**Kick-off: twin-boom camera aircraft**

We are to design an electric, unmanned, fixed-wing aircraft with twin tail booms and a steerable camera. The customer is a start-up selling fire-watch and flood-bank patrols. It has pilot users signed up but nothing to fly, and wants the first aircraft with them this season. After that we build 60 a year.

It must fly for 1.3 hours at about 20 m/s on 22.2 V, which the customer's chargers serve, and the battery must be changed in the field without tools. The camera must turn all round and look from the horizon to straight down.

Rigged, it must stay within 3.3 m of span and 2.5 m of length. Taken apart, nothing may be longer than 1.5 m, because crews travel by estate car. Aim for 9.5 kg at take-off; above 12 kg the crew can't load the catapult.

That catapult exists. Its forks hold two 8 mm cross pins, 192 mm apart and 178 mm long, and it pushes with 800 N. Landing is a glide onto rough grass, at a sink of 1 m/s. Allow for 4 g in flight. Each control surface on the wing must hold 1.0 N m at its hinge, and each on the tail 0.7 N m.

If the drive or main battery fails, the aircraft must stay steerable for 10 minutes. A handler must be able to make the propeller dead from outside without losing the controls.

The customer wants it dark, and it will stand in summer sun: expect surfaces at 70 °C.

Parts and labour should come to €12,000 apiece, with €5,000 for all tooling together. Our maker is a small light-aircraft workshop. It lays up no glass or carbon, and has no presses or injection moulds.

---

**Getting 107 N off the catapult and into an estate car**

The 9.5 kg aim looks hard to hold, as the battery alone will take about 2.8 kg. My sum of the pieces comes to about 10.9 kg, still to be weighed, so I size everything for that: a weight of 107 N. The catapult's push is then 800/107 = 7.5 g, and 4 g in flight is 428 N of lift.

At 20 m/s the air's pressure is 0.5 × 1.225 × 20² = 245 Pa. A wing of 0.80 m² flies there at a lift coefficient of 107/(245 × 0.80) = 0.55, which suits long flights. I use 3.0 m of the permitted span. Induced drag is about 107²/(245 × π × 3.0² × 0.85) = 1.9 N; at 2.4 m it would be 3.0 N.

Two wing halves would each be 1.5 m before any joint stands out, and would meet where bending is greatest. I take three panels of 1.0 m instead. At 4 g an outer panel lifts 137 N at 0.48 m from the joint, or 66 N m. At the pod's side it is about 140 N m.

A propeller in the nose would stand in the camera's view and take the battery's place. The battery has to be there: 2.8 kg at 472 mm ahead of the centre of gravity balances a tail of about 0.87 kg at 1.4 m behind it and part of the booms. So the propeller pushes, behind the pod and between the booms. Booms 500 mm apart would clear its 406 mm disc, but would cut through the flaps and leave a short tailplane. At 920 mm they plug into the ends of the centre panel, outboard of the flaps.

**A wing without moulds**

Laminate is ruled out by the workshop, and moulds for a foam wing would use up the tooling money. I draw the aerofoil from flats and arcs, so that laser-cut birch plywood can skin it: 0.8 mm on the wing, 0.5 mm on the tailplane. The wing's underside is flat behind the nose and needs no forming. Round the nose's 5 mm radius the plywood's outside would stretch by 0.8/(2 × 4.2 + 0.8) = 9%, and birch bears about 1%. The leading edges are therefore spruce mouldings, rebated for the skins. The pod's lower corners are made the same way, between flat sides and belly.

The centre spar is a stock 22 × 1.5 mm square tube in 6061. Alone it would see 140,000/787 = 178 MPa at 4 g, against a yield of 240. A milled I-section joiner, 18.6 mm square, carries each panel joint at 66,000/750 = 88 MPa. Outboard of its sleeve, 10 × 5 mm spruce caps and a plywood web take over.

The booms are bought 20 × 18 mm carbon tubes. On landing the tail swings on them, and I estimate 48 N m at each root. The front ferrule's spigot, 17.8 mm with a 12 mm bore, has a section modulus of 439 mm³ and sees 109 MPa. The ribs either side of each boom socket are two 6 mm layers, as they pass this moment to the spar.

Flaps, ailerons and elevator are 0.5 mm ASA sheet, folded hot round their hinges. In the sun, 50 °C above the workshop, an aileron grows 766 × 50 × 0.00009 = 3.4 mm more than the wing, so its slots for the hinge lugs widen away from the middle. Sculpted shells are printed in resin, which needs no tool at 60 a year. The fins and rudders, thin and dark, get a high-temperature grade.

**Landing on grass**

Wheels would serve no take-off run and would catch in rough ground, so I use three sprung skids. A 3 mm bow in 7075 carries two acetal runners. I estimate 190 N on a leg at 1 m/s. The vertical load alone gives 190 × 107/84 = 242 MPa where the strap leaves the belly; drag and twist bring my estimate to 320, against a yield of 503.

The nose stands on a trailing leaf of hardened 42CrMo4, 4 mm thick and 28 mm wide at its bend. At 250 N it sees 250 × 126/75 = 420 MPa before drag, well under a yield of about 1,350. It stands 37 mm to starboard, out of the camera's view dead ahead.

**What turns, and what turns it**

A flap at 40° needs about 245 × 0.33 × 0.06² × 0.6 = 0.17 N m at cruise, so the brief's 1.0 N m governs. The wing servos are rated at 1.0 N m with a peak of 1.5, the tail's at 0.7 and 1.1. Arm and horn are equally long and parallel, so the ratio stays 1:1 over the whole travel. The wing's rods carry 1.0/0.020 = 50 N with the arms upright to them.

The motor gives 1.5 N m at 7,500 rpm, or 1.18 kW. With a glide ratio of 12 and a propulsive efficiency of 0.6, level flight takes 107/12 × 20/0.6 = 297 W, and the rest is for climbing. The motor stands on a plywood box on the rear frame, so the printed tail cone carries nothing but an antenna. The blades fold aft for landing.

The camera's pan servo drives a hollow shaft in two 6802 bearings through a 1:1 toothed belt. Bringing about 0.4 kg at a 40 mm radius to 120°/s in 0.1 s takes 0.013 N m; the servo is rated at 0.3. Tilt has a servo inside the ball on one side and a 688 bearing on the other. A 0.25 kg ball that is 5 mm out of balance asks 0.09 N m on the catapult, against 0.15.

**Current, plugs and the order of work**

A six-cell 25 Ah pack holds 555 Wh. A motor fault can pull it down, so a separate 14.8 V, 0.45 Ah pack feeds the power board's second inlet. A flush switch in the pod's side opens a solid-state motor switch, while the servos stay alive.

Looms run through the ribs and booms to keyed plugs at every joint, and a D-sub connector mates as the wing is lowered. Eight wires pass the pan axis through a slip ring, then the tilt axis through a hollow trunnion.

The pod's skeleton is slotted together and bonded before its sheets go on. The pan unit is lowered through the rear hatch, and the wired ball goes in from below. Wing and tail close as torsion boxes. For travel, four M5 bolts under the dome free the wing, M4 bolts free the panels, and one M3 screw at each boom frees the tail.

**Check against the brief**

The throttle lock described below is a setting in the autopilot, which the model can't show, and no aircraft may be released without it.

Size is met, at 3.00 m of 3.3 by 2.20 m of 2.5. So is the travel length: the longest item is a boom at 1,316 mm of 1,500. The 9.5 kg aim is missed by about 1.4 kg; the 12 kg limit should hold, but has to be weighed. A battery small enough to reach the aim would cost the 1.3 hours, so I ask the customer: will 10.9 kg do?

Endurance is to be tested. With 25 W for the electronics and a fifth of the charge kept back, 444/322 gives 1.38 hours, with little to spare. Voltage is met, at 22.2 V, and so is battery change: hatch, plug, gate and straps all open by hand.

The camera's travel is met, at ±180° of pan and from level to 135° down. The nose leaf crosses its view a few degrees to starboard, and the main skids' legs and the propeller cross it aft. Whether the patrols can do with that is a question for the customer. The servos' ratings equal the hinge moments, with margin only in their peaks; whether the thin ASA surfaces and their bonds hold them is to be tested.

The catapult's pins are as given: 8 mm thick, 192 mm apart and 178 mm long. If one pin took all 800 N, its two seats in the 4 mm rails would bear 12.5 MPa; the whole path is to be tested. So is 4 g, where I want a sandbag test of the spruce caps.

Landing at 1 m/s is to be tested. The bow is the weak spot: I expect it to yield at about 1.5 m/s, and a glide that isn't flared can sink that fast, so before release the bow must be widened or the autopilot set to flare. With the aircraft held level, the propeller clears the ground by only 274 − 61 − 203 = 10 mm, so the motor mustn't run on the ground. Nor may it run on the catapult, as the propeller passes over its forks. The autopilot is therefore set to keep the throttle shut until it has felt 5 g forward for 0.1 s and then 0.3 s without that push; at 20 m/s the aircraft is by then 20 × 0.3 = 6 m further on. A launch that sticks after 0.1 s gives it only 7.5 × 9.81 × 0.1 = 7.4 m/s, so the throttle also stays shut until the airspeed reads 15 m/s. A blocked pitot tube would keep it shut too, and the aircraft would glide down. A headwind of 7.6 m/s, though, would open it on a launch that sticks. The lock must therefore be changed to go by the speed that the autopilot's inertial sensors add up, not by the airspeed. The landing glide shuts the throttle again until the next launch. So the motor can't be tried before a launch, nor a landing broken off; whether crews can work like that stays open until the customer answers.

Steering on the backup should last 6.7 Wh/25 W = 16 minutes, to be tested. The outside switch is met: it takes the battery off the speed controller alone. Dark is met, in charcoal and brown. The sun is to be tested, above all on the printed shells that aren't of the high-temperature grade. Tough resins commonly soften below 70 °C, so these shells need a grade whose data sheet shows that it holds there. The lug slots and end gaps of the ASA surfaces allow for a growth of 0.45%, as an aileron could otherwise jam in the heat. Each of its ends moves out by 383 × 0.0045 = 1.7 mm and can slide 0.4 mm more, in a gap of 2.3 mm; the elevator's ends move 1.8 mm and have 2.5. The front hatch grows 199 × 0.0045 = 0.9 mm. Gaps of 0.4 mm at its two ends would be too small for that, so they are 0.8 mm each.

Cost isn't worked out: parts and hours have to be priced against €12,000, forms and jigs against €5,000. Laser-cut sheet, stock tube, sawn spruce, printed shells and simple forms serve both money targets; the many bonded joints work against the labour. It isn't shown either that the first aircraft can fly this season and 60 a year follow; that needs the workshop's hours.

design.py (build123d, millimetres) builds the pieces and their assembly, and ends with product, the parts list, where each made piece names the folder of its shop programs. Its other words: bodies: what moves as one, the first standing still; joins: how the copies of a body hold; joints: a tree, each at 0 in the pose drawn; stops: copies that meet at the end of a range; loops: pins that close a linkage; couples: gears, screws, belts and cables; cables: drawn only; order: each copy with the way it comes from, and how far; show: about six seconds of the product at work; yearly: how many are made in a year; spec: the ratings, loads, sizes and flows of such a product; drives: what moves each axis; balances: it walks, flies, swims or balances. Part 1 of 5:

FILE: design.py
"""Twin-boom camera UAV. Sizes are in the aircraft's frame: x aft from the wing's leading edge, y to starboard, z up from the wing's chord."""

import functools
import math
from collections import namedtuple

from build123d import *


# ---------------------------------------------------------------- stock and fits
WING_SKIN, TAIL_SKIN, POD_SKIN = 0.8, 0.5, 1
EDGE_LAND = 6  # the leading edges and the pod's lower corners are spruce mouldings, rebated this wide for the skins, as plywood takes no bend so tight
SHELL, FIN_WALL = 1.5, 0.9
THIN_PLY, RIB_PLY, POD_PLY, THICK_PLY, HEAVY_PLY = 2, 3, 4, 6, 12
GLUE = 0.1  # bond line
LEAD_IN = 0.5
FAR = 2000
M2_CLEAR, M3_CLEAR, M4_CLEAR, M5_CLEAR = 2.4, 3.4, 4.5, 5.5
M3_SINK, M4_SINK, M5_CORE = 8, 9, 4.2
SUNK_HEAD = 2.24  # ISO 10642, in diameters
SMALL_PILOT, LARGE_PILOT = 1.75, 2.3  # for tapping screws 2.2 and 2.9
M3_INSERT, M4_INSERT = 4, 5
TEE_NUT, TEE_FLANGE = (5.5, 6), (15, 1)  # M4
PLUG_HOLE, PLUG_LENGTH, SOCKET_DEPTH = 10, 10, 8  # circular loom connectors

# ---------------------------------------------------------------- wing
PANEL, TIP = 500, 1495
ROOT_CHORD, TIP_CHORD, SWEEP = 287, 227, 31
WING_RUNOUT = 7.4  # a sharp trailing edge would lie this much further aft
WING_CORNERS = [(1, 0), (0.63, 0.063), (0.19, 0.079), (0.04, 0.046), (-0.007, -0.005), (0.04, -0.035), (0.19, -0.045), (1, 0)]
WING_RADII = [1100, 170, 28, 5, 22, 360]
WING_SEAM, TIP_SEAM = 86, 1474  # where the nose skin ends: aft, at the root; outboard
WING_CAP, PANEL_CAP = (10, 3), (10, 5)  # the outer panels' caps carry their bending
STRINGER, CENTRE_STRINGERS, PANEL_STRINGER = (4, 5), (0.475, 0.61), 0.537  # under the upper skin, at these shares of the chord
SPAR_X, SPAR_Z, SPAR, SPAR_WALL = 63, 4.5, 22, 1.5  # stock square tube
JOINER_PLAY, JOINER_REACH, JOINER_BOLT, SLEEVE_LENGTH = 0.4, 150, 90, 165  # the play takes up the tube's tolerance, and the bolts draw it out
JOINER = SPAR - 2 * SPAR_WALL - JOINER_PLAY
JOINER_POCKET, JOINER_WEB, JOINER_LAND, JOINER_TAPER, JOINER_CHAMFER = 13, 3, 12, (6, 1.5), 1
DOWEL_X, DOWEL, DOWEL_FROM, DOWEL_TO = 130, 8, 465, 563
ROOT_RIB_Y, FLAP_RIB_Y, BOOM_RIB_Y, DOWEL_RIB_Y = 67, 98, 434, 560  # inboard faces
ROOT_RIB = 4  # it stands over the pod's side rail
BOOM_RIB = 2 * THICK_PLY  # the ribs that carry a boom's moment to the spar are two layers each, bonded face to face
NOSE_WAY, SPAR_WAY, ROOT_WAY = (36, 3), (88, 5), (124, 9)  # cable holes in the ribs
ROOT_BUSH = (10.6, 12, 6)  # it keeps the looms off the root rib's metal edge
WING_BOLTS = [(x, y) for x in (100, 148) for y in (-32, 32)]
WING_FLOOR, WING_FLOOR_X, WING_FLOOR_Z, WING_FLOOR_TENONS = 4, (92, 158), -1, [(94, 112), (138, 156)]
WING_WELL = (127, 68, 84)  # opening under the dome: middle, length, width
# A D-sub connector of shell size D (DIN 41652) mates as the wing is lowered onto the pod
DSUB_X, DSUB_FLANGE, DSUB_HOLES, DSUB_BODY, DSUB_NOSE, DSUB_SPACER = 124, (15.4, 67, 1.2), 61.1, (13.6, 55.3, 4.5), (10.8, 52.4, 6), 12
WINGLET = [(27, 0), (45, -12), (195, -33), (276, -37), (257, 0), (303, 81), (250, 81), (150, 50), (48, 21)]
WINGLET_RADII = [3, 40, 200, 1, 1, 1, 70, 200, 30]
WINGLET_PINS, WINGLET_PIN = [(62, 3), (160, 4)], (6, 8)

# ---------------------------------------------------------------- control surfaces
Surface = namedtuple("Surface", "middle length chord nose wire lugs lug")  # chord from the hinge; nose: its radius; lugs along the hinge
FLAP = Surface(267.5, 330, 60, 7.3, 2, (-57, 57), RIB_PLY)
AILERON = Surface(1050, 766, 48, 6, 2, (-231, -77, 77, 231), RIB_PLY)
ELEVATOR = Surface(0, 803, 52, 6.5, 1.5, (-270, -136, 136, 270), THIN_PLY)
AILERON_RIBS_Y = (661.5, 1436.5)
SHROUD, END_GAP, LUG_RADIUS, LUG_GAP, WIRE_PLAY = 4, 0.6, 3.2, 0.4, 0.2  # end and lug gaps are what is left in the sun
SUN_GROWTH = 0.0045  # how much more a surface grows than the wing or tailplane when 50 degrees warmer
LINK_HOLE = 2.05  # for the clevises' M2 pins
RIBLET, RIBLET_TAB, HORN, HORN_TONGUE, HORN_ROOT = 1.5, 8, 2, (2.5, 22), 8.5  # a riblet's tabs end this far behind the hinge
WING_ARM, TAIL_ARM, WING_ROD, TAIL_ROD = 20, 16, 76, 50  # servo arms and horns; pushrods from pin to pin
PUSHROD, CLEVIS_GAP, CLEVIS_WIDTH, CLEVIS_LENGTH, ROD_THREAD = 2.5, 9.5, 5.4, 16, 11
AILERON_WIRE, ELEVATOR_WIRE, RUDDER_WIRE = 780, 850, 280
FLAP_DOWN, AILERON_THROW, ELEVATOR_THROW, RUDDER_THROW = 40, 15, 15, 25

Servo = namedtuple("Servo", "length width height offset tab_at tab span holes screw")  # offset: shaft from the middle
STANDARD = Servo(40, 20, 36, 10, 13, 2.5, 54, 48, 2.9)
SLIM = Servo(30, 10, 30, 9, 10.5, 2, 42, 36, 2.2)
MICRO = Servo(23, 12, 20, 5.5, 9.5, 2, 34, 29, 2.2)
SERVO_NECK, SERVO_SPLINE, SERVO_DISC, DISC_HOLES = 5.5, 5.8, 16, 5.5
COVER, COVER_RIM, BAY_FRAME, BAY_RIM, COVER_LUG = 1.4, 6, 5, 7.5, 8

# ---------------------------------------------------------------- booms and tail
BOOM_Y, BOOM_Z, BOOM, BOOM_BORE = 460, 5.2, 20, 18
BOOM_SLOT, BOOM_SLOT_RADII, LOWER_SLOT = [(179, 0), (201, 6.5), (243, 10.4)], [1.8, 90, 500], 8  # where a boom breaks through the skin; the lower skin's lies further aft
SOCKET_X, SOCKET_SEAT, SOCKET_LENGTH, SOCKET_FLOOR = 100, 22, 75, 8
SOCKET = SOCKET_SEAT - GLUE
SUPPORTS_X, SUPPORT_TENON = (102, 150), 12
FERRULE_SPIGOT, FERRULE_BORE, TAIL_BORE = 17.8, 15, 8
FRONT_PLUG, FRONT_SPIGOT = (19.9, 72), 50
FRONT_BORE, FRONT_STEP = 12, 32  # the front ferrule's shoulder carries the boom's whole moment; its bore steps this far from the tip
KEY_PIN, KEY_AT, KEY_HOLE = (2.5, 14), (0, -7.5), (2.7, 8)  # it clocks a boom before its plug mates
TAIL_PLUG, TAIL_COLLAR, TAIL_SPIGOT = (13.9, 70), 2, 40
TAIL_SOCKET, TAIL_SEAT, TAIL_FLANGE = 16, 14, 12  # a metal sleeve in each fin takes the boom's plug, and its flange the screw
TAIL_X, TAIL_CHORD, TAIL_RUNOUT, TAIL_HALF = 1370, 197, 5, 404
TAIL_CORNERS = [(1, 0), (0.6, 0.05), (0.2, 0.06), (0.04, 0.036), (-0.014, 0), (0.04, -0.036), (0.2, -0.06), (0.6, -0.05), (1, 0)]
TAIL_RADII = [1200, 160, 30, 3.5, 30, 160, 1200]
TAIL_SEAM, TAIL_CAP = 55.5, (8, 2)
TAIL_SPAR_X, TAIL_SPAR, TAIL_SPAR_WALL, TAIL_SPAR_HALF = 40, 12, 0.5, 450
FIN_HEIGHT, FIN_SWEEP, FIN_TIP_CHORD = 310, 109, 138
FIN_SPIGOT, FIN_BOSS = 10, 4  # into the tailplane; ahead of it
FIN_POSTS_Z = (150, 190, 230, 275)  # they tie the two walls together
KNEES_X, KNEE, KNEE_WEB = (54, 102), 48, 1.2  # webs that carry the fin's side load round the corner into the tailplane
FIN_NOSE, FIN_NOSE_Z = 0.215, (37, 113, 189, 265)
RUDDER_Z, RUDDER_X, RUDDER_GAP, RUDDER_WALL, RUDDER_HORN_Z = (34, 257), (136, 181), 1.2, 0.7, 66

# ---------------------------------------------------------------- pod
POD_X, POD_HALF, POD_BELLY, POD_TOP, POD_CORNER = (-420, 289), (61, 75), (-130, -140), (-12, 16), 11  # the top is given at the nose seam and at x = 0
POD_SEAM = 14  # below the top, where the arches meet the flat sides; filled and painted over
CORNER_WALL, CORNER_PLAY, BELLY_GAP = 4, 0.3, 28  # the corner mouldings; their play at the printed spigots; between the belly's two sheets, beside the turret
NOSE_Z = -71
NOSE_ROWS = [(-440, 117, 113, 15), (-460, 110, 107, 18), (-480, 102, 98, 21), (-500, 92, 89, 23), (-520, 80, 77, 23), (-540, 65, 63, 22), (-556, 49, 48, 19), (-568, 34, 33, 14), (-576, 19, 19, 8), (-579, 9, 9, 4)]  # x, width, height, corner
NOSE_SPIGOT, NOSE_SCREW_Y, PITOT = 10, 16, (3, 0.5, 25)
CONE_ROWS = [(289.2, 150, -140, 15.5), (353, 137, -134, 10), (417, 115, -123, 1), (481, 90, -111, -12)]  # x, width, bottom, top
CONE_SPIGOT, CONE_SCREWS_Z = 12, (-50, -100)
HATCHES = [(-403, -204, -28), (-172, -25, -35)]  # from, to, lower edge
HATCH_GAP, TONGUE, CATCH, MAGNET_Y = 0.4, (20, 40, 6), (12, 80), 28
HATCH_ROOM = 0.8  # between a hatch's edges and its opening, as the front hatch grows 0.9 in the sun
GRIP = (32, 8)  # a finger ledge at each hatch's rear corner, to starboard
PANEL_X, PANEL_Z, PANEL_SIZE, PANEL_DEPTH = -283, -75, (103, 36), 2.5  # the recess in the port side
PANEL_FLOOR, PANEL_RIB = 3, (2.6, 13)  # the ribs' thickness and depth from the outside
SWITCH_X, SWITCH_CUT, GAUGE_X, GAUGE_CUT = 27, (20.2, 10.2), -17, (50.2, 20.2)  # from the middle of the recess
FRAMES_X, FRAME_RIM, FRAME_SILL = (-410, -187, -8, 170, 273), 12, 18
RAIL_Z, LONGERON, DECK_Z = (-42, -25), 8, -110
DECK_TOP = DECK_Z + POD_PLY
NUT_PLATE, NUT_PLATE_X, NUT_PLATE_Z, NUT_PLATE_TENONS = HEAVY_PLY, (80, 164), -34, [(94, 116), (132, 154)]
WING_NUT, WING_NUT_FLANGE, WING_NUT_THREAD = 10, (16, 2), 17
# A catapult's carriage holds it in four folding forks, by two pins at the height of its centre of gravity, and pushes with 800 N
LAUNCH_X, LAUNCH_Z, LAUNCH_PIN = (75, 267), -30, (8, 178, 1)
# It lands in a glide, with the motor braked and the blades folded, on three sprung skids; a blade that hangs is brushed aft.
# It rests 2 degrees nose down, with the camera ball 53 clear of the ground. At a sink of 1 m/s a main leg takes 190 N (320 MPa)
BOW, BOW_LINE, BOW_RADIUS = 3, [(165, -121), (165, -92), (75, 0)], 27  # one leg from behind, below the belly
BOW_STRAP, BOW_FOOT, BOW_SCREWS = (221, 277), (264, 300), [(x, y) for x in (233, 261) for y in (-42, 42)]
BOW_BREAK = 0.3  # its cut edges are broken on both faces
SKID_PAD, PAD_TENON = 120, 20  # their widths
SKID, SKID_LINE, SKID_RADII = 12, [(238, -100), (274, -136), (330, -128), (330, -100)], [2, 30, 8, 3]  # a runner from the side
SKID_SCREWS = [(272, -112), (292, -112)]
NOSE_SKID, NOSE_SKID_LINE, NOSE_SKID_RADII = 4, [(-280, 0), (-500, 0), (-340, -125), (-316, -118)], [20, 20]  # a trailing leaf, along the belly
NOSE_SKID_HEEL, NOSE_SKID_BEND, NOSE_SKID_FOOT = 20, 28, 14  # its widths
NOSE_SKID_HRC = 46
NOSE_SKID_Y, KEEL_Y, KEEL_TENON = 37, (14, 50), 16  # the leaf stands to starboard, clear of the camera's view ahead
NOSE_SKID_SCREWS = [(x, NOSE_SKID_Y) for x in (-315, -292)]
VENT_X, VENT_Y, VENT = 197, 16, (44, 18)  # cooling air inlets in the belly
STATIC_X, STATIC_Z, STATIC_PORT, STATIC_WAY = -385, -75, 3, 54  # a flush static port in each flat side; the hoses' holes in the nose frame
FAIRING_X, FAIRING_TOP = (26, 178), 18.2  # where the two fairings run out on the wing
FAIRING_ENDS = [(60.5, 24), (65, -9)]  # half width there, and angle in plan: the shoulders end on a land of about 0.8, as resin takes no feather edge
DOME_X, DOME, DOME_Z, DOME_RISE = 114, 125, 28, 29
DOME_SCREW_Z, DOME_SCREW_ANGLE, DOME_RING_TOP, DOME_BOSS = 25.5, 60, 29.5, (8, 9)  # three screws in bonded inserts, the first at this angle from aft
GROUND_PLANE, GROUND_Z, GROUND_PCD = (100, 1), 31, 84
ANTENNAS, ANTENNA_PAD, ANTENNA_HEIGHT, SMA = [(230, 17.7), (305, 15.5)], (24, 4), 223, 6.35  # SMA: 1/4-36 thread in a 6.5 hole

# ---------------------------------------------------------------- equipment
BATTERY_X, BATTERY, STRAPS_X, STRAP = -384, (176, 88, 80), (-358, -318), (20, 1.2)
STOP, STOP_WALL, STOP_LENGTH, STOP_HOLE, STOP_PITCH, STOP_GAP = 15, 2, 56, 8.5, 40, 0.5  # an angle ahead of the battery
GATE_TONGUE, GATE_EAR, GATE_PLAY, GATE_WAY = (20, 40), 5, 0.25, (24, -34)  # a gate drops in behind it, astride its leads
BATTERY_SLIDE, BACKSTOP = 75, (60, 15, 30)  # drawn aft against the backstop, it stands under the open hatch
SENSOR_X, SENSOR, AIRSPEED_X, AIRSPEED, GNSS = -202, (26, 36, 24), -498, (20, 20, 8), (50, 16)
XT90, XT90_GRIP, XT30, XT30_GRIP = (10, 21, 8), (12, 23, 16), (5, 10, 6), (6, 11, 10)  # a plug's nose, and what stands out of its socket
PLUG_NIP = 0.04
FUSE_Y, FUSE = -46, (26, 12, 26)
CUTOUT_AT, CUTOUT, CUTOUT_PITCH = (52, 55), (40, 24, 18), 22  # the motor switch, with a socket for each pair of leads
BACKUP_AT, BACKUP, BACKUP_SOCKET, BACKUP_STRAP = (-158, 49), (42, 22, 32), (-7, 24), 10  # the flight controls' own pack; its socket looks inboard
DAMPER = (10, 15)
PILOT_X, PILOT_TRAY, PILOT_DAMPERS = 35, (70, 76, 2), (52, 60)
ISOLATOR, ISOLATOR_WALL, ISOLATOR_NECK, ISOLATOR_LIP = (18, 13), 0.8, 6, (8.5, 1.5)  # the autopilot swings on four at 35 Hz or less; the propeller turns at 85 to 125
RADIO_X, RADIO_Y, RADIO, RECEIVER = 128, 38, (60, 36, 14), (40, 22, 10)
DIPOLE_X, DIPOLE_Z, DIPOLE = 30, -75, (12, 42, 1)  # the receiver's two antennas lie at right angles on the wooden shell
BOARD_AT, BOARD, BOARD_CORNER, BOARD_HOLES, BOARD_SPACER = (224, 0), (94, 116, 1.6), 3, (66, 108), 8
BOARD_PLUGS = {  # from the board's middle
    "autopilot": (-40, -32), "gauge": (-33, -42), "throttle": (-25.5, -42), "feed": (41, -44), "backup": (41, 44), "left flap": (-18, -25), "left aileron": (-25.5, -25),
    "left rudder": (-18, -8), "elevator": (-25.5, -8), "right rudder": (-33, -8), "right flap": (-18, 9), "right aileron": (-25.5, 9),
    "pan servo": (-18, 26), "tilt servo": (-40, 26), "video": (-18, 43), "camera": (-40, 42),
}
ESC_X, ESC, CAPACITORS_X, CAPACITORS = 332, (80, 34, 20), 291, (26, 52, 14)

# ---------------------------------------------------------------- propulsion
THRUST_Z, FIREWALL_X, FIREWALL = -61, 412, (84, 88)
BOX_X, BOX_TENON, BOX_FINGER = (FRAMES_X[-1] + POD_PLY, FIREWALL_X), 30, (310, 380)  # a plywood box carries the firewall on the rear frame
MOUNT, MOUNT_ARM, MOUNT_BOLTS, MOUNT_BORE, MOTOR_PCD = 4, 14, 50, 12, 30  # motor face: four M4 on a 30 circle
MOTOR, MOTOR_LENGTH, MOTOR_SHAFT = 50, 64, 8
YOKE, YOKE_FLOOR, YOKE_SCREW, YOKE_SLOT, YOKE_CORNER = (58, 16, 14), 2, 9.5, 8.2, 2.5
BLADE_PIVOT, BLADE_ROOT, BLADE_PIN, BLADE_PLAY, PROP_POSE = 22, (10, 8), 4, 0.05, 45  # folding blade root: 8 wide, 4 bore
SHOULDER_HEAD, SHOULDER_THREAD = (7, 3), (3, 7)  # the blades' pivots are shoulder screws after ISO 7379
BLADE_ROWS = [(35, 7.5, 6.5, 32), (48, 18, 6, 30), (65, 28, 5, 27), (95, 34, 4.2, 19), (130, 32, 3.2, 14), (165, 25, 2.2, 11), (190, 16, 1.5, 9.5), (203, 6, 0.8, 9)]  # radius, chord, thickness, pitch angle

# ---------------------------------------------------------------- turret
TURRET_X, BALL_Z, BALL, BALL_WALL, BALL_FLAT, BALL_SPLIT, TILT_POSE = -70, -156, 51, 1.8, 41, 22, 20
PAN_THROW, TILT_THROW = 180, 135  # each way; down from level
CUP, CUP_WALL, CUP_Z, CUP_TOP, CHEEK = 54, 2, (-165, -98.5), 3, 44
COLLAR, COLLAR_Z = 56.5, -146
HOOD, HOOD_SEAT, HOOD_SPIGOT, HOOD_BORE, WINDOW = 34, 48, (29.8, 3), 24, (26, 1.5)
BALL_POSTS, CAMERA, CAMERA_X, CAMERA_SCREWS, CAMERA_PLATE = [(-12, 30), (-12, -30), (32, 0)], (56, 30, 36), -5, (-20, 14), 1.5
TRUNNION_SHOULDER, TRUNNION_FLANGE, TRUNNION_PILOT, TRUNNION_BORE, TRUNNION_SCREW = (10, 5.5), 19, (7, 2), 5, 7
CHEEK_HEIGHT, WIRE_CHANNEL, MICRO_SOCKET = 21, (4.6, 6.5), (12, 5, 7)
TILT_BEARING, PAN_BEARING = (8, 16, 5), (15, 24, 5)  # 688 and 6802
PRESS = 0.008  # bearing seats, k5 and N7
TURRET_DAMPERS, BASE, BASE_Z = (72, 104), 3, DECK_TOP + DAMPER[1]
SHAFT_PILOT, SHAFT_FLANGE, SHAFT_SHOULDER, SHAFT_LENGTH, SHAFT_BORE, SHAFT_PCD, SHAFT_SCREW = (12, 2), (30, 3.5), (17.5, 5.5), 41.5, 8, 24, 37.5
SHAFT_LINER = 35
HOUSING, HOUSING_FLANGE, HOUSING_LIP, HOUSING_PCD, BEARING_SPACER = 28, (44, 6.5, 9.5), (21.5, 1.5), 36, 7
PULLEY_TEETH, BELT_PITCH, BELT_LENGTH, BELT_Z, PULLEY_WIDTH = 28, 3, 225, -74, 8  # HTD 3M
BELT_SLOT, TENSION_PLATE = 2, (58, 28, 4)  # each way: the pan servo slides in two slots to tension the belt
BRIDGE, BRIDGE_WIDTH, BRIDGE_Z, BRIDGE_LEG, BRIDGE_SCREW, RING_SCREW, RING_ROTOR = 2, 26, -50, 25, 36, 9.5, 22

UP = (Align.CENTER, Align.CENTER, Align.MIN)
DOWN = (Align.CENTER, Align.CENTER, Align.MAX)
CUT = Mode.SUBTRACT


# ================================================================ outlines
def chain(corners, radii, inset=0):
    """Lines and arcs along corners, which are rounded by radii; moved to the left by inset."""
    points = [Vector(*c) for c in corners]
    ways = [(b - a).normalized() for a, b in zip(points, points[1:])]
    lefts = [Vector(-w.Y, w.X) for w in ways]
    edges, at = [], points[0] + lefts[0] * inset
    for k, radius in enumerate(radii):
        turn = math.atan2(ways[k].cross(ways[k + 1]).Z, ways[k].dot(ways[k + 1]))
        side = math.copysign(radius, turn)
        centre = points[k + 1] - ways[k] * radius * math.tan(abs(turn) / 2) + lefts[k] * side
        arc = [centre + n * (inset - side) for n in (lefts[k], (lefts[k] + lefts[k + 1]).normalized(), lefts[k + 1])]
        edges += [Edge.make_line(at, arc[0]), Edge.make_three_point_arc(*arc)]
        at = arc[2]
    return [*edges, Edge.make_line(at, points[-1] + lefts[-1] * inset)]


def closed(edges, *corners):
    """The face inside a run of edges, closed by straight lines through corners."""
    points = [edges[-1] @ 1, *(Vector(*c) for c in corners), edges[0] @ 0]
    face = Face(Wire([*edges, *(Edge.make_line(a, b) for a, b in zip(points, points[1:]))]))
    return face if face.normal_at().Z > 0 else -face


def rounded(corners, radii):
    """A polygon with a radius at each corner."""
    return closed(chain([corners[-1], *corners, corners[0]], radii)[1:-1])


def band(outer, inner):
    return Face(Wire([*outer, Edge.make_line(outer[-1] @ 1, inner[-1] @ 1), *inner[::-1], Edge.make_line(inner[0] @ 0, outer[0] @ 0)]))


def hull(*circles):
    """The outline round circles (x, y, radius), which are given anticlockwise."""
    angles = [math.atan2(b[1] - a[1], b[0] - a[0]) - math.acos((a[2] - b[2]) / math.dist(a[:2], b[:2])) for a, b in zip(circles, circles[1:] + circles[:1])]
    edges = []
    for (x, y, r), start, end in zip(circles, angles[-1:] + angles, angles):
        arc = [(x + r * math.cos(a), y + r * math.sin(a)) for a in (start, start + (end - start) % math.tau / 2, end)]
        edges += [Edge.make_line(edges[-1] @ 1, arc[0])] if edges else []
        edges.append(Edge.make_three_point_arc(*arc))
    return closed(edges)


def box(x0, x1, y0, y1, corner=0):
    corners = [(x0, y0), (x1, y0), (x1, y1), (x0, y1)]
    return rounded(corners, [corner] * 4) if corner else polygon(corners)


def polygon(corners):
    return closed([Edge.make_line(*corners[:2])], *corners[2:])


def crossing(edge, x):
    low, high, rises = 0, 1, (edge @ 1).X > (edge @ 0).X
    for _ in range(34):
        middle = (low + high) / 2
        low, high = (middle, high) if ((edge @ middle).X < x) == rises else (low, middle)
    return middle


def between(edges, x0, x1):
    """What lies between x0 and x1 of a run of lines and arcs."""
    kept = []
    for edge in edges:
        ends = [(edge @ k).X for k in (0, 1)]
        if max(ends) > x0 and min(ends) < x1:
            a, b = (k if x0 <= x <= x1 else crossing(edge, min(max(x, x0), x1)) for k, x in enumerate(ends))
            kept.append(Edge.make_line(edge @ a, edge @ b) if edge.geom_type == GeomType.LINE else Edge.make_three_point_arc(edge @ a, edge @ ((a + b) / 2), edge @ b))
    return kept


class Foil:
    """An aerofoil of flats and arcs, which sheet can be formed to. Its line runs from the upper trailing edge round the nose."""

    def __init__(self, corners, radii, nose, chord, runout, seam):
        self.nose, self.end, self.sharp, self.seam = nose, nose + chord, chord + runout, nose + seam * (chord + runout)
        self.line = functools.cache(lambda inset=0: chain([(nose + self.sharp * s, self.sharp * z) for s, z in corners], radii, inset))

    def upper(self, x0, x1, inset=0):
        return between(self.line(inset)[:7], x0, x1)

    def lower(self, x0, x1, inset=0):
        return between(self.line(inset)[8:], x0, x1)

    def ahead(self, x, inset=0):
        return between(self.line(inset), -FAR, x)

    def face(self, x, inset=0):
        return closed(self.ahead(x, inset))

    def upper_nose(self, inset):
        """From the seam to the leading edge's shoulder."""
        *edges, flat = self.upper(-FAR, self.seam - GLUE, inset)
        return [*edges, Edge.make_line(flat @ 0, flat @ 1 - flat % 1 * GLUE)]

    def lower_nose(self, inset):
        flat, *edges = self.lower(-FAR, self.seam - GLUE, inset)
        return [Edge.make_line(flat @ 0 + flat % 0 * GLUE, flat @ 1), *edges]

    def leading_edge(self, inset):
        """The nose's arc and the two rebates, about the arc's centre."""
        arc = self.line()[7]
        top, bottom = (side(-FAR, arc.start_point().X + EDGE_LAND, inset) for side in (self.upper, self.lower))
        return Pos(-arc.arc_center) * closed([*top, Edge.make_line(top[-1] @ 1, arc @ 0), arc, Edge.make_line(arc @ 1, bottom[0] @ 0), *bottom])

    def rib(self, x, inset):
        """What lies inside the skins, from the leading edge to x."""
        top, bottom = (side(self.line()[7].start_point().X + EDGE_LAND + GLUE / 2, x, inset) for side in (self.upper, self.lower))
        return closed([*top, Edge.make_line(top[-1] @ 1, bottom[0] @ 0), *bottom])

    def top(self, x, inset=0):
        return (self.upper(x, FAR, inset)[-1] @ 1).Y

    def bottom(self, x, inset=0):
        return (self.lower(x, FAR, inset)[0] @ 0).Y

    def window(self, x0, x1, web):
        """A lightening hole that leaves a web above and below."""
        return hull(*((x, (self.top(x) + self.bottom(x)) / 2, (self.top(x) - self.bottom(x)) / 2 - web) for x in (x0, x1)))

    def at(self, share):
        return self.nose + share * self.sharp

    def cap_notches(self, cap, inset, share=None):
        """The upper and the lower one; at the seam, unless a share of the chord is given."""
        xs = [(self.at(share) if share else self.seam) + side * (cap[0] / 2 + 0.3) for side in (-1, 1)]
        return [polygon([*((x, height(x, inset + cap[1] + GLUE / 2)) for x in xs), (xs[1], out), (xs[0], out)]) for height, out in ((self.top, 50), (self.bottom, -50))]


@functools.cache
def wing(y):
    out = max(abs(y) - PANEL, 0) / (TIP - PANEL)
    return Foil(WING_CORNERS, WING_RADII, SWEEP * out, ROOT_CHORD + (TIP_CHORD - ROOT_CHORD) * out, WING_RUNOUT, WING_SEAM / (ROOT_CHORD + WING_RUNOUT))


@functools.cache
def fin(z):
    k = 1 + (FIN_TIP_CHORD / TAIL_CHORD - 1) * z / FIN_HEIGHT
    return Foil(TAIL_CORNERS, [r * k for r in TAIL_RADII], FIN_SWEEP * z / FIN_HEIGHT, TAIL_CHORD * k, TAIL_RUNOUT * k, FIN_NOSE)


ROOT = wing(0)
TAIL = Foil(TAIL_CORNERS, TAIL_RADII, 0, TAIL_CHORD, TAIL_RUNOUT, TAIL_SEAM / (TAIL_CHORD + TAIL_RUNOUT))
IN_WING, IN_TAIL, IN_POD = WING_SKIN + GLUE, TAIL_SKIN + GLUE, POD_SKIN + GLUE


def wedge(nose, chord, inset=0):
    """A control surface about its hinge: upper side, round nose, level lower side."""
    lip = Vector(chord, 2 * TAIL_SKIN + GLUE - nose)
    angle = math.atan2(lip.Y, lip.X) + math.acos(nose / lip.length)
    out, r = Vector(math.cos(angle), math.sin(angle)), nose - inset
    return [Edge.make_line(lip - out * inset, out * r), Edge.make_three_point_arc(out * r, (-r, 0), (0, -r)), Edge.make_line((0, -r), (chord, -r))]


def leg_angle(nose, chord):
    """Between a symmetric control surface's chord and its sides."""
    return math.degrees(math.asin(nose / math.hypot(chord, IN_TAIL)) - math.atan2(IN_TAIL, chord))


def along_pod(ends, x):
    return ends[0] + (ends[1] - ends[0]) * (x - POD_X[0]) / (POD_X[1] - POD_X[0])


def pod_half(x):
    return along_pod(POD_HALF, x)


def pod_belly(x):
    return along_pod(POD_BELLY, x)


def pod_top(x):
    return POD_TOP[1] + (POD_TOP[0] - POD_TOP[1]) * x / POD_X[0]


def pod_face(x, inset=0, top=None):
    half = pod_half(x) - inset
    return box(-half, half, pod_belly(x) + inset, (top or pod_top(x)) - inset, POD_CORNER - inset)


def corner_rooms(x, gap):
    """What the two corner mouldings take of the pod's section, up to the floors."""
    lip = pod_half(x) - POD_CORNER - EDGE_LAND - gap
    return [box(a, b, -FAR, DECK_Z) - pod_face(x, CORNER_WALL + gap) for a, b in ((-FAR, -lip), (lip, FAR))]


def corner_top(x):
    """A corner moulding's upper edge, with its bond line. Toward the nose, the longeron tapers and lies on it."""
    return pod_belly(x) + POD_CORNER + EDGE_LAND + GLUE


def saddle(gap):
    """What the wing takes out of the pod's side."""
    return closed(chain([(-1, 60), (-1, -5), *((ROOT.sharp * s, ROOT.sharp * z) for s, z in WING_CORNERS[-3:])], [3, 15, WING_RADII[-1]], -gap), (ROOT.sharp, 60))


# ================================================================ planes and places
def span(y):
    """The plane of a rib; its normal points to port."""
    return Plane.XZ.offset(-y)


def across(x):
    return Plane.YZ.offset(x)


def level(z):
    return Plane.XY.offset(z)


def place(origin, x=(1, 0, 0), z=(0, 0, 1)):
    return Plane(origin, x_dir=x, z_dir=z).location


def aim(origin, z):
    """For a round piece, its axis along z."""
    return Plane(origin, z_dir=z).location


def flipped(v):
    return Vector(v.X, -v.Y, v.Z)


def pair(*places):
    """Port places, then the starboard ones that were given, for a piece that is symmetric in its own y."""
    return [*(place(flipped(p.origin), flipped(p.x_dir), flipped(p.z_dir)) for p in map(Plane, places)), *places]


def flat_pair(thickness, *places):
    """The same for a flat piece, which is turned over on the port side."""
    return [*(place(flipped(p.origin + p.z_dir * thickness), flipped(p.x_dir), -flipped(p.z_dir)) for p in map(Plane, places)), *places]


def on_top(x):
    return place((x, 0, pod_top(x)), (1, 0, pod_top(1) - pod_top(0)), (pod_top(0) - pod_top(1), 0, 1))


def on_belly(x, y=0):
    return place((x, y, pod_belly(x)), (1, 0, pod_belly(1) - pod_belly(0)), (pod_belly(0) - pod_belly(1), 0, 1))


def on_side(x, z=0):
    """On the pod's starboard side, its normal pointing in."""
    slope = pod_half(1) - pod_half(0)
    return place((x, pod_half(x), z), (1, slope, 0), (slope, -1, 0))


def wing_hinge(surface):
    """On a flap's or aileron's hinge: y along it, the wing's flat underside one nose radius below."""
    here, next_ = wing(surface.middle), wing(surface.middle + 1)
    along, aft = Vector(next_.end - here.end, 1, 0).normalized(), Vector(1, 0, here.bottom(here.end) - here.bottom(here.end - 1))
    up = aft.cross(along).normalized()
    edge = Vector(here.end, surface.middle, here.bottom(here.end))
    at = edge - along.cross(up) * surface.chord + up * surface.nose
    return place(at - along * ((at.Y - surface.middle) / along.Y), along.cross(up), up)


def hinge_point(hinge, y):
    """Where a hinge line passes the station y."""
    along = Plane(hinge).y_dir
    return hinge.position + along * ((y - hinge.position.Y) / along.Y)


def rudder_x(z):
    return RUDDER_X[0] + (RUDDER_X[1] - RUDDER_X[0]) * (z - RUDDER_Z[0]) / (RUDDER_Z[1] - RUDDER_Z[0])


def rudder_nose(z):
    return fin(z).top(rudder_x(z)) - 0.2


def tail_bay(hinge, half):
    """The seat of a tail servo's cover, on the skin ahead of a hinge; half(x) is the skin's distance from the chord there."""
    slope = (half(SLIM.offset - TAIL_ROD - 1) - half(SLIM.offset - TAIL_ROD + 1)) / 2
    depth = half(SLIM.offset - TAIL_ROD) + slope * SLIM.offset - 0.95
    return hinge * Pos(-TAIL_ROD, 0, -depth) * Rot(0, -math.degrees(slope), 0) * Rot(0, 0, 180)


def half_of_fin(x):
    at = (RUDDER_HINGE * Pos(x, SLIM.height / 2, 0)).position
    return fin(at.Z).top(at.X)


FLAP_HINGE, AILERON_HINGE = wing_hinge(FLAP), wing_hinge(AILERON)
FLAP_BAY, AILERON_BAY = (hinge * Pos(-WING_ROD, 0, IN_WING - surface.nose) for hinge, surface in ((FLAP_HINGE, FLAP), (AILERON_HINGE, AILERON)))
AT_TAIL, AT_FIN = Pos(TAIL_X, 0, BOOM_Z), Pos(TAIL_X, BOOM_Y, BOOM_Z)  # the origins of the tail's pieces
ELEVATOR_HINGE = Pos(TAIL_CHORD - ELEVATOR.chord, 0, 0)
ELEVATOR_BAY = tail_bay(ELEVATOR_HINGE, lambda x: TAIL.top(ELEVATOR_HINGE.position.X + x))
TAIL_LEG = Rot(0, -leg_angle(ELEVATOR.nose, ELEVATOR.chord), 0)
RUDDER_HINGE = place((rudder_x(RUDDER_HORN_Z), 0, RUDDER_HORN_Z), (1, 0, rudder_x(0) - rudder_x(1)), (0, -1, 0))
RUDDER_BAY = tail_bay(RUDDER_HINGE, half_of_fin)  # on the starboard face of both fins
AT_BALL = Pos(TURRET_X, 0, BALL_Z) * Rot(0, -TILT_POSE, 0)

# ================================================================ formed sheet
Skin = namedtuple("Skin", "line ends plane thickness")  # line(station, inset): its section, the sheet lying to the left


def sections(skin):
    return [skin.plane(at) * band(skin.line(at, 0), skin.line(at, skin.thickness)) for at in skin.ends]


def wing_nose_line(y, inset):
    return wing(y).upper_nose(inset)


def wing_lower_nose_line(y, inset):
    return wing(y).lower_nose(inset)


def wing_upper_line(y, inset):
    return wing(y).upper(wing(y).seam + GLUE, wing(y).end, inset)


def arch_line(x, inset):
    half, top = pod_half(x), pod_top(x)
    return chain([(half, top - POD_SEAM), (half, top), (-half, top), (-half, top - POD_SEAM)], [POD_CORNER] * 2, inset)


def hatch_skin(start, end, edge):
    def line(x, inset):
        half = pod_half(x) + HATCH_GAP
        return chain([(half, edge), (half, pod_top(x)), (-half, pod_top(x)), (-half, edge)], [POD_CORNER] * 2, inset)

    return Skin(line, (start, end + 1), across, POD_SKIN)


def hatch_outline(start, end, edge, gap):
    """From the side. A hatch swings about its front edge, so its rear edge is an arc."""
    pivot, reach = Vector(start, pod_top(start)), math.hypot(end - start, pod_top(end) - pod_top(start)) + gap
    arc = [pivot + Vector(math.sqrt(reach**2 - z**2), z) for z in (edge - (gap or 1) - pivot.Y, 0, 30)]
    return closed([Edge.make_three_point_arc(*arc)], *((start - (gap or 1), p.Y) for p in arc[::-2]))


def tail_nose_skin(length):
    return Skin(lambda y, inset: TAIL.upper_nose(inset), (GLUE - length / 2, length / 2 - GLUE), span, TAIL_SKIN)


def surface_skin(surface):
    return Skin(lambda y, inset: wedge(surface.nose, surface.chord, inset), (-surface.length / 2, surface.length / 2), span, TAIL_SKIN)


CENTRE_ENDS, OUTER_ENDS, TAIL_ENDS = (GLUE - PANEL, PANEL - GLUE), (PANEL + GLUE, TIP - GLUE), (GLUE - TAIL_HALF, TAIL_HALF - GLUE)
TAIL_SKIN_X = (TAIL.seam + GLUE, TAIL_CHORD - ELEVATOR.chord - SHROUD)
ARCHES = [Skin(arch_line, ends, across, POD_SKIN) for ends in ((POD_X[0], HATCHES[0][0]), (HATCHES[0][1], HATCHES[1][0]), (HATCHES[1][1], 0))]
CENTRE_NOSE, OUTER_NOSE, TIP_NOSE = (Skin(wing_nose_line, ends, span, WING_SKIN) for ends in (CENTRE_ENDS, (OUTER_ENDS[0], TIP_SEAM - GLUE), (TIP_SEAM + GLUE, OUTER_ENDS[1])))
CENTRE_LOWER_NOSE, OUTER_LOWER_NOSE = (Skin(wing_lower_nose_line, ends, span, WING_SKIN) for ends in (CENTRE_ENDS, OUTER_ENDS))
CENTRE_UPPER, OUTER_UPPER = (Skin(wing_upper_line, ends, span, WING_SKIN) for ends in (CENTRE_ENDS, OUTER_ENDS))
TAIL_UPPER = Skin(lambda y, inset: TAIL.upper(*TAIL_SKIN_X, inset), TAIL_ENDS, span, TAIL_SKIN)
TAIL_LOWER = Skin(lambda y, inset: TAIL.lower(*TAIL_SKIN_X, inset), TAIL_ENDS, span, TAIL_SKIN)
LONG_TAIL_NOSE, SHORT_TAIL_NOSE = tail_nose_skin(2 * ELEVATOR.lugs[2]), tail_nose_skin(ELEVATOR.lugs[3] - ELEVATOR.lugs[2])
BOW_STRIP = Skin(lambda x, inset: chain(BOW_LINE + [(-y, z) for y, z in BOW_LINE[::-1]], [BOW_RADIUS] * 4, inset), (BOW_STRAP[0], BOW_FOOT[1]), across, BOW)
NOSE_SKID_STRIP = Skin(lambda y, inset: chain(NOSE_SKID_LINE, NOSE_SKID_RADII, inset), (NOSE_SKID_Y - NOSE_SKID_BEND / 2, NOSE_SKID_Y + NOSE_SKID_BEND / 2), span, NOSE_SKID)
BRIDGE_LINE = [(BRIDGE_SCREW + 6, 0), (BRIDGE_LEG, 0), (BRIDGE_LEG, BRIDGE_Z - BASE_Z - BASE)]
BRIDGE_STRIP = Skin(lambda x, inset: chain([(-y, z) for y, z in BRIDGE_LINE] + BRIDGE_LINE[::-1], [2 * BRIDGE, BRIDGE, BRIDGE, 2 * BRIDGE], inset), (-BRIDGE_WIDTH / 2, BRIDGE_WIDTH / 2), across, BRIDGE)
HEIGHT = -(on_belly(0) * (Plane.XZ * rounded(SKID_LINE, SKID_RADII))).bounding_box().min.Z  # of the wing's chord above the floor


# ================================================================ servo bays
def bay(servo, rim=0):
    """The opening for a servo that lies on its side, its arm at y = 0; with a rim, the cover or frame."""
    return box(-servo.offset - servo.span / 2 - 1 - rim, -servo.offset + servo.span / 2 + 1 + rim, -SERVO_NECK - servo.height - 4 - rim, 6 + rim, 4)


def bay_screws(servo):
    corners = bay(servo, 2.5).bounding_box()
    return [(x, y) for x in (corners.min.X, corners.max.X) for y in (corners.min.Y, corners.max.Y)]


def tab_holes(servo):
    return [(side * servo.holes / 2 - servo.offset, 0) for side in (-1, 1)]


def in_bay(servo):
    return place((0, 0, servo.width / 2 + GLUE), z=(0, 1, 0))


def surface_gap(surface):
    """What a flap or aileron takes out of the skins."""
    half = surface.length / 2 * (1 + SUN_GROWTH) + END_GAP
    return box(-SHROUD, 2 * surface.chord, -half, half)


def boom_slot():
    """Where a boom rises through a skin."""
    side = [*BOOM_SLOT, (ROOT_CHORD + BOOM, BOOM_SLOT[-1][1])]
    return closed(chain([(x, -y) for x, y in side[:0:-1]] + side, [*BOOM_SLOT_RADII[:0:-1], *BOOM_SLOT_RADII]))


def turned(*corners):
    """Half the section of a round piece, from (diameter, z) corners."""
    return Plane.XZ * polygon([(d / 2, z) for d, z in corners])


# ================================================================ pod
def top_openings():
    """From the side: the room of the two hatches and the wing."""
    return [*(hatch_outline(*hatch, HATCH_ROOM) for hatch in HATCHES), saddle(0.3)]


def in_side(x, z):
    """Where the point (x, z) of the side view lies on a side's flat sheet."""
    return x / Plane(on_side(0)).x_dir.X, z


def make_pod_side(recess):
    """A flat sheet, from the corner moulding's rebate up to the arches."""
    with BuildPart() as side:
        with BuildSketch():
            add(polygon([*((x, pod_belly(x) + POD_CORNER + GLUE) for x in POD_X), *((x, pod_top(x) - POD_SEAM - GLUE) for x in POD_X[::-1])]))
            add(top_openings(), mode=CUT)
            with Locations(*(in_side(x, LAUNCH_Z) for x in LAUNCH_X)):
                Circle(LAUNCH_PIN[0] / 2 + 2 * GLUE, mode=CUT)
            with Locations(*(in_side(POD_X[1] - CONE_SPIGOT / 2, z) for z in CONE_SCREWS_Z)):
                Circle(M2_CLEAR / 2, mode=CUT)
            with Locations(in_side(STATIC_X, STATIC_Z)):
                Circle(STATIC_PORT / 2 + GLUE, mode=CUT)
            if recess:
                with Locations(in_side(PANEL_X, PANEL_Z)):
                    RectangleRounded(*PANEL_SIZE, 3, mode=CUT)
        extrude(amount=POD_SKIN)
    return side.part


def belly_outline(start, end):
    """Between the corner mouldings' rebates, and round the turret's collar."""
    return deck_outline(start, end, POD_CORNER + GLUE) - Pos(TURRET_X, 0) * Face(Wire.make_circle(COLLAR + 0.25))


def make_front_belly():
    with BuildPart() as belly:
        with BuildSketch():
            add(belly_outline(POD_X[0], TURRET_X - BELLY_GAP / 2))
            with Locations(*NOSE_SKID_SCREWS):
                Circle(M4_CLEAR / 2, mode=CUT)
            with Locations(*NOSE_SCREW_POINTS):
                Circle(M2_CLEAR / 2, mode=CUT)
        extrude(amount=POD_SKIN)
    return belly.part


def make_rear_belly():
    with BuildPart() as belly:
        with BuildSketch():
            add(belly_outline(TURRET_X + BELLY_GAP / 2, POD_X[1]))
            with Locations(*BOW_SCREWS):
                Circle(M4_CLEAR / 2, mode=CUT)
            with Locations((VENT_X, VENT_Y), (VENT_X, -VENT_Y)):
                SlotOverall(*VENT, mode=CUT)
        extrude(amount=POD_SKIN)
    return belly.part


def corner_axis(x):
    """The centre of the starboard lower corner's arc."""
    return Vector(x, pod_half(x) - POD_CORNER, pod_belly(x) + POD_CORNER)


CORNER_LENGTH = POD_X[1] - POD_X[0] - 2 * GLUE
CORNER_AT = place(corner_axis(sum(POD_X) / 2), -Plane(on_side(0)).z_dir, corner_axis(1) - corner_axis(0)) * Pos(0, 0, -CORNER_LENGTH / 2)
COLLAR_AT = Plane(CORNER_AT).to_local_coords(on_belly(TURRET_X).position)

SCALLOP_RADIUS, SCALLOP_FLAT = -COLLAR_AT.X, CORNER_LENGTH - 2 * COLLAR_AT.Z


def corner_section():
    """About the centre of its arc: x runs outboard and y up. A lip backs the side, and another the belly."""
    line = lambda inset, lip: chain([(-lip, -POD_CORNER), (POD_CORNER, -POD_CORNER), (POD_CORNER, lip)], [POD_CORNER], inset)
    arc, inside, land = line(0, EDGE_LAND)[1], line(CORNER_WALL, EDGE_LAND), POD_CORNER - IN_POD
    return band(inside, [*Wire.make_polygon([(-EDGE_LAND, -land), (0, -land), arc @ 0], close=False).edges(), arc, *Wire.make_polygon([arc @ 1, (land, 0), (land, EDGE_LAND)], close=False).edges()])


def make_pod_corner():
    """Its lower lip is scalloped round the turret's collar, evenly about its middle, so that it fits either side."""
    with BuildPart() as corner:
        extrude(corner_section(), CORNER_LENGTH, dir=(0, 0, 1))
        with BuildSketch(Plane.XZ), Locations((-SCALLOP_RADIUS, CORNER_LENGTH / 2)):
            SlotCenterToCenter(SCALLOP_FLAT, 2 * SCALLOP_RADIUS, rotation=90)
        extrude(amount=POD_CORNER, mode=CUT)
    return corner.part


def make_arch(skin):
    """It closes the pod's top over a frame, between two openings."""
    with BuildPart() as arch:
        loft(sections(skin), ruled=True)
        with BuildSketch(Plane.XZ):
            add(top_openings())
        extrude(amount=100, both=True, mode=CUT)
    return arch.part


CONE_SCREWS = [at * Rot(180, 0, 0) for at in pair(*(on_side(POD_X[1] - CONE_SPIGOT / 2, z) for z in CONE_SCREWS_Z))]
STATIC_PORTS = pair(on_side(STATIC_X, STATIC_Z))
NOSE_SCREW_POINTS = [(POD_X[0] + NOSE_SPIGOT / 2, side * NOSE_SCREW_Y) for side in (-1, 1)]
NOSE_SCREWS = [on_belly(0) * Pos(x, y, 0) * Rot(180, 0, 0) for x, y in NOSE_SCREW_POINTS]


def make_hatch(start, end, edge):
    with BuildPart() as hatch:
        loft(sections(hatch_skin(start, end, edge)), ruled=True)
        extrude(Plane.XZ * hatch_outline(start, end, edge, 0), 100, both=True, mode=Mode.INTERSECT)
    return hatch.part


def make_hatch_tongue():
    with BuildPart() as tongue:
        with BuildSketch():
            RectangleRounded(*TONGUE[:2], 4)
        extrude(amount=POD_SKIN)
    return tongue.part


def make_hatch_grip():
    with BuildPart() as grip:
        with BuildSketch():
            RectangleRounded(*GRIP, 3)
        extrude(amount=POD_PLY)
    return grip.part


def make_hatch_catch():
    with BuildPart() as catch:
        with BuildSketch():
            RectangleRounded(CATCH[0] + 2, CATCH[1], 3)
            with Locations((0, MAGNET_Y), (0, -MAGNET_Y)):
                Circle(3 + GLUE / 2, mode=CUT)
        extrude(amount=POD_PLY)
    return catch.part


LEDGE_REACH = FRAMES_X[1] - HATCHES[0][1] + CATCH[0] / 2 + 2  # from the magnets to the frame


def make_hatch_ledge():
    with BuildPart() as ledge:
        with BuildSketch():
            add(box(-CATCH[0] / 2 - 1, LEDGE_REACH - 0.7, -CATCH[1] / 2, CATCH[1] / 2, 2))
            add(box(0, LEDGE_REACH + POD_PLY - 0.7, -TONGUE[1] / 2, TONGUE[1] / 2))
            with Locations((0, MAGNET_Y), (0, -MAGNET_Y)):
                Circle(3 + GLUE / 2, mode=CUT)
        extrude(amount=POD_PLY)
    return ledge.part


def nose_section(x, width, height, corner, inset=0):
    return across(x) * box(inset - width / 2, width / 2 - inset, NOSE_Z + inset - height / 2, NOSE_Z + height / 2 - inset, corner - inset)


def make_nose_cap():
    seam = POD_X[0] - 2 * GLUE
    rows = [(seam, 2 * POD_HALF[0], POD_TOP[0] - POD_BELLY[0], POD_CORNER), *NOSE_ROWS]
    walls = [SHELL * math.hypot(1, (a[1] - b[1]) / 2 / (a[0] - b[0])) for a, b in zip(rows, rows[1:])]
    with BuildPart() as cap:
        loft([nose_section(*row) for row in rows])
        with BuildSketch(across(seam)):
            add(pod_face(POD_X[0], IN_POD))
            add(corner_rooms(POD_X[0], CORNER_PLAY), mode=CUT)
        extrude(amount=NOSE_SPIGOT)
        loft([nose_section(seam - 2, *rows[0][1:], walls[0] + 0.2), *(nose_section(*row, wall) for row, wall in zip(rows[1:-2], walls[1:]))], mode=CUT)
        with BuildSketch(across(seam - 3)):
            add(pod_face(POD_X[0], IN_POD + SHELL))
            with Locations((NOSE_SCREW_Y, POD_BELLY[0]), (-NOSE_SCREW_Y, POD_BELLY[0])):
                RectangleRounded(9, 16, 3, mode=CUT)
        extrude(amount=NOSE_SPIGOT + 4, mode=CUT)
        with Locations(*NOSE_SCREWS):
            Cylinder(SMALL_PILOT / 2, 9, align=DOWN, mode=CUT)
        with Locations(across(NOSE_ROWS[-1][0]) * Pos(0, NOSE_Z)):
            Cylinder(PITOT[0] / 2 + GLUE, 40, mode=CUT)
    return cap.part


def cone_section(x, width, bottom, top, inset=0):
    return across(x) * box(inset - width / 2, width / 2 - inset, bottom + inset, top - inset, POD_CORNER - inset)


def make_tail_cone():
    """A cowl over the motor box; it carries only the rear antenna."""
    front, rear, start = CONE_ROWS[0], CONE_ROWS[-1], POD_X[1] - CONE_SPIGOT + GLUE
    with BuildPart() as spigot:
        loft([across(x) * pod_face(x, IN_POD) for x in (start, front[0])], ruled=True)
        split(bisect_by=level(-4), keep=Keep.BOTTOM)
        with BuildSketch(across(start)):
            add(corner_rooms(start, CORNER_PLAY))
        extrude(amount=CONE_SPIGOT + 1, mode=CUT)
    with BuildPart() as cone:
        loft([cone_section(*row) for row in CONE_ROWS])
        add(spigot.part)
        loft([cone_section(front[0] + 2, *front[1:], SHELL + 0.2), *(cone_section(*row, SHELL + 0.1) for row in CONE_ROWS[1:-1]), cone_section(rear[0] - 2, *rear[1:], SHELL - 0.2)], mode=CUT)
        with BuildSketch(across(start - 1)):
            add(pod_face(start, IN_POD + SHELL))
            add(box(-FAR, FAR, -4, FAR), mode=CUT)
            with Locations(*((side * POD_HALF[1], z) for side in (-1, 1) for z in CONE_SCREWS_Z)):
                RectangleRounded(16, 9, 3, mode=CUT)
        extrude(amount=CONE_SPIGOT + 4, mode=CUT)
        with Locations(*CONE_SCREWS):
            Cylinder(SMALL_PILOT / 2, 9, align=DOWN, mode=CUT)
        extrude(cone_section(rear[0] - 3, *rear[1:], 5), 4, dir=(1, 0, 0), mode=CUT)
        with Locations((ANTENNAS[1][0], 0, ANTENNAS[1][1])):
            Cylinder(ANTENNA_PAD[0] / 2, ANTENNA_PAD[1], align=DOWN)
            Cylinder(3.25, 20, mode=CUT)
    return cone.part


def box_mortises():
    """For the tenons of the motor box's four walls, about the thrust line."""
    y, z, wall, half = FIREWALL[0] / 2 - RIB_PLY / 2, FIREWALL[1] / 2 - RIB_PLY / 2, RIB_PLY / 2 + GLUE, BOX_TENON / 2 + GLUE
    return [shape for side in (-1, 1) for shape in (box(side * y - wall, side * y + wall, -half, half), box(-half, half, side * z - wall, side * z + wall))]


KEEL_TENON_Y = (NOSE_SKID_Y - KEEL_TENON / 2, NOSE_SKID_Y + KEEL_TENON / 2)
PAD_TENONS_Y = [(-SKID_PAD / 2, PAD_TENON - SKID_PAD / 2), (SKID_PAD / 2 - PAD_TENON, SKID_PAD / 2)]


def make_frame(number):
    """Frames 1 to 3 are hoops, 4 stands open under the wing, and 5 is the bulkhead that carries the motor box."""
    x = FRAMES_X[number - 1]
    inside, belly, top = pod_half(x) - IN_POD, pod_belly(x) + IN_POD, pod_top(x) - IN_POD
    with BuildPart() as frame:
        with BuildSketch():
            add(pod_face(x, IN_POD))
            add(corner_rooms(x, GLUE), mode=CUT)
            if number < 5:
                add(box(FRAME_RIM - inside, inside - FRAME_RIM, belly + FRAME_SILL, top - FRAME_RIM - 3 * (number > 1), 8), mode=CUT)
            else:
                with Locations((0, THRUST_Z)):
                    RectangleRounded(FIREWALL[0] - 16, FIREWALL[1] - 20, 8, mode=CUT)
                    add(box_mortises(), mode=CUT)
            with BuildSketch(mode=CUT):
                add(box(inside - LONGERON - GLUE, FAR, max(DECK_Z - LONGERON, corner_top(x + POD_PLY)) - GLUE, DECK_Z + GLUE))
                add(box(inside - POD_PLY - GLUE, FAR, RAIL_Z[0] - GLUE, RAIL_Z[1] + GLUE if number < 4 else FAR))
                mirror(about=Plane.YZ)
            if number < 3:
                add(box(KEEL_TENON_Y[0] - GLUE, KEEL_TENON_Y[1] + GLUE, -FAR, belly + HEAVY_PLY + GLUE), mode=CUT)
            elif number > 3:
                add([box(a - GLUE, b + GLUE, -FAR, belly + HEAVY_PLY + GLUE) for a, b in PAD_TENONS_Y], mode=CUT)
            if number == 1:
                add(box(-TONGUE[1] / 2 - 1, TONGUE[1] / 2 + 1, top - 3.5, FAR), mode=CUT)
                with GridLocations(2 * STATIC_WAY, 0, 2, 1), Locations((0, STATIC_Z + 3)):
                    SlotOverall(12, 5, rotation=90, mode=CUT)
            elif number < 4:
                add(box(-TONGUE[1] / 2 - GLUE, TONGUE[1] / 2 + GLUE, top - 2 * POD_PLY - 0.3, top - POD_PLY + 0.25), mode=CUT)
            else:
                add(box(-FAR, FAR, RAIL_Z[1] + 5 if number == 4 else THRUST_Z + FIREWALL[1] / 2 + 6, FAR), mode=CUT)
        extrude(amount=POD_PLY)
    return frame.part


SKELETON_X = (FRAMES_X[0] + GLUE, FRAMES_X[-1] + POD_PLY - 2 * GLUE)
STOP_X, GATE_X = (BATTERY_X + way * (BATTERY[0] / 2 + STOP_GAP) for way in (-1, 1))
BACKSTOP_X = GATE_X + BATTERY_SLIDE


def make_side_rail():
    start, end = SKELETON_X
    with BuildPart() as rail:
        with BuildSketch():
            add(polygon([(start, RAIL_Z[0]), (end, RAIL_Z[0]), (end, 0), (24, 0), (-3, RAIL_Z[1]), (start, RAIL_Z[1])]))
            add(saddle(GLUE), mode=CUT)
            add([box(a - GLUE, b + GLUE, NUT_PLATE_Z - GLUE, NUT_PLATE_Z + NUT_PLATE + GLUE) for a, b in NUT_PLATE_TENONS], mode=CUT)
            add(Pos(GATE_X / Plane(on_side(0)).x_dir.X - GLUE, 0) * box(-GATE_PLAY, POD_PLY + GATE_PLAY, RAIL_Z[1] - GATE_EAR, 0), mode=CUT)
            with Locations(*((x, LAUNCH_Z) for x in LAUNCH_X)):
                Circle(LAUNCH_PIN[0] / 2 + 1.5 * GLUE, mode=CUT)
        extrude(amount=POD_PLY)
    return rail.part


def make_strip(width, thickness, length):
    """Spar caps and stringers."""
    with BuildPart() as strip:
        Box(width, thickness, length, align=UP)
    return strip.part


def make_longeron():
    start, end = SKELETON_X
    with BuildPart() as longeron:
        with BuildSketch():
            add(box(start, end, DECK_Z - LONGERON, DECK_Z))
            add(polygon([(start, corner_top(end)), (end, corner_top(end)), (start, corner_top(start))]), mode=CUT)
        extrude(amount=LONGERON)
    return longeron.part


def deck_outline(start, end, inset=IN_POD + GLUE):
    return polygon([(start, inset - pod_half(start)), (end, inset - pod_half(end)), (end, pod_half(end) - inset), (start, pod_half(start) - inset)])


STOP_POINTS = [(STOP_X - STOP_HOLE, side * STOP_PITCH / 2) for side in (-1, 1)]
STOP_HOLES = [(STOP_LENGTH + side * STOP_PITCH) / 2 for side in (-1, 1)]


def make_battery_stop():
    with BuildPart() as stop:
        with BuildSketch():
            add([box(0, STOP, 0, STOP_WALL), box(0, STOP_WALL, 0, STOP)])
        extrude(amount=STOP_LENGTH)
        with Locations(*(Plane.XZ * Pos(STOP_HOLE, z) for z in STOP_HOLES)):
            Hole(M3_CLEAR / 2)
    return stop.part


def make_battery_gate():
    """Its tongues stand in the tray and its ears in the side rails; the hatch keeps it down. It lifts out by the finger slot."""
    half, ear, top = BATTERY[1] / 2, pod_half(GATE_X) - IN_POD - 2 * GATE_PLAY, pod_top(GATE_X) - IN_POD - 2 * GATE_PLAY
    seat, tip = RAIL_Z[1] - GATE_EAR + GATE_PLAY, DECK_Z - 2
    with BuildPart() as gate:
        with BuildSketch():
            add(polygon([(0, DECK_TOP), (half, DECK_TOP), (half, seat), (ear, seat), (ear, RAIL_Z[1] + 3), (half, top), (0, top)]))
            add(polygon([(GATE_TONGUE[0], DECK_TOP), (GATE_TONGUE[0], DECK_Z), (GATE_TONGUE[0] + 2, tip), (GATE_TONGUE[1] - 2, tip), (GATE_TONGUE[1], DECK_Z), (GATE_TONGUE[1], DECK_TOP)]))
            mirror(about=Plane.YZ)
            add(box(-GATE_WAY[0] / 2, GATE_WAY[0] / 2, -FAR, GATE_WAY[1], 6), mode=CUT)
            with Locations((0, (top + GATE_WAY[1]) / 2)):
                SlotOverall(48, 16, mode=CUT)
        extrude(amount=POD_PLY)
    return gate.part


def make_battery_backstop():
    with BuildPart() as stop:
        with BuildSketch():
            add([box(-BACKSTOP[0] / 2, BACKSTOP[0] / 2, 0, BACKSTOP[1]), box(-BACKSTOP[2] / 2, BACKSTOP[2] / 2, -POD_PLY, 0)])
        extrude(amount=POD_PLY)
    return stop.part
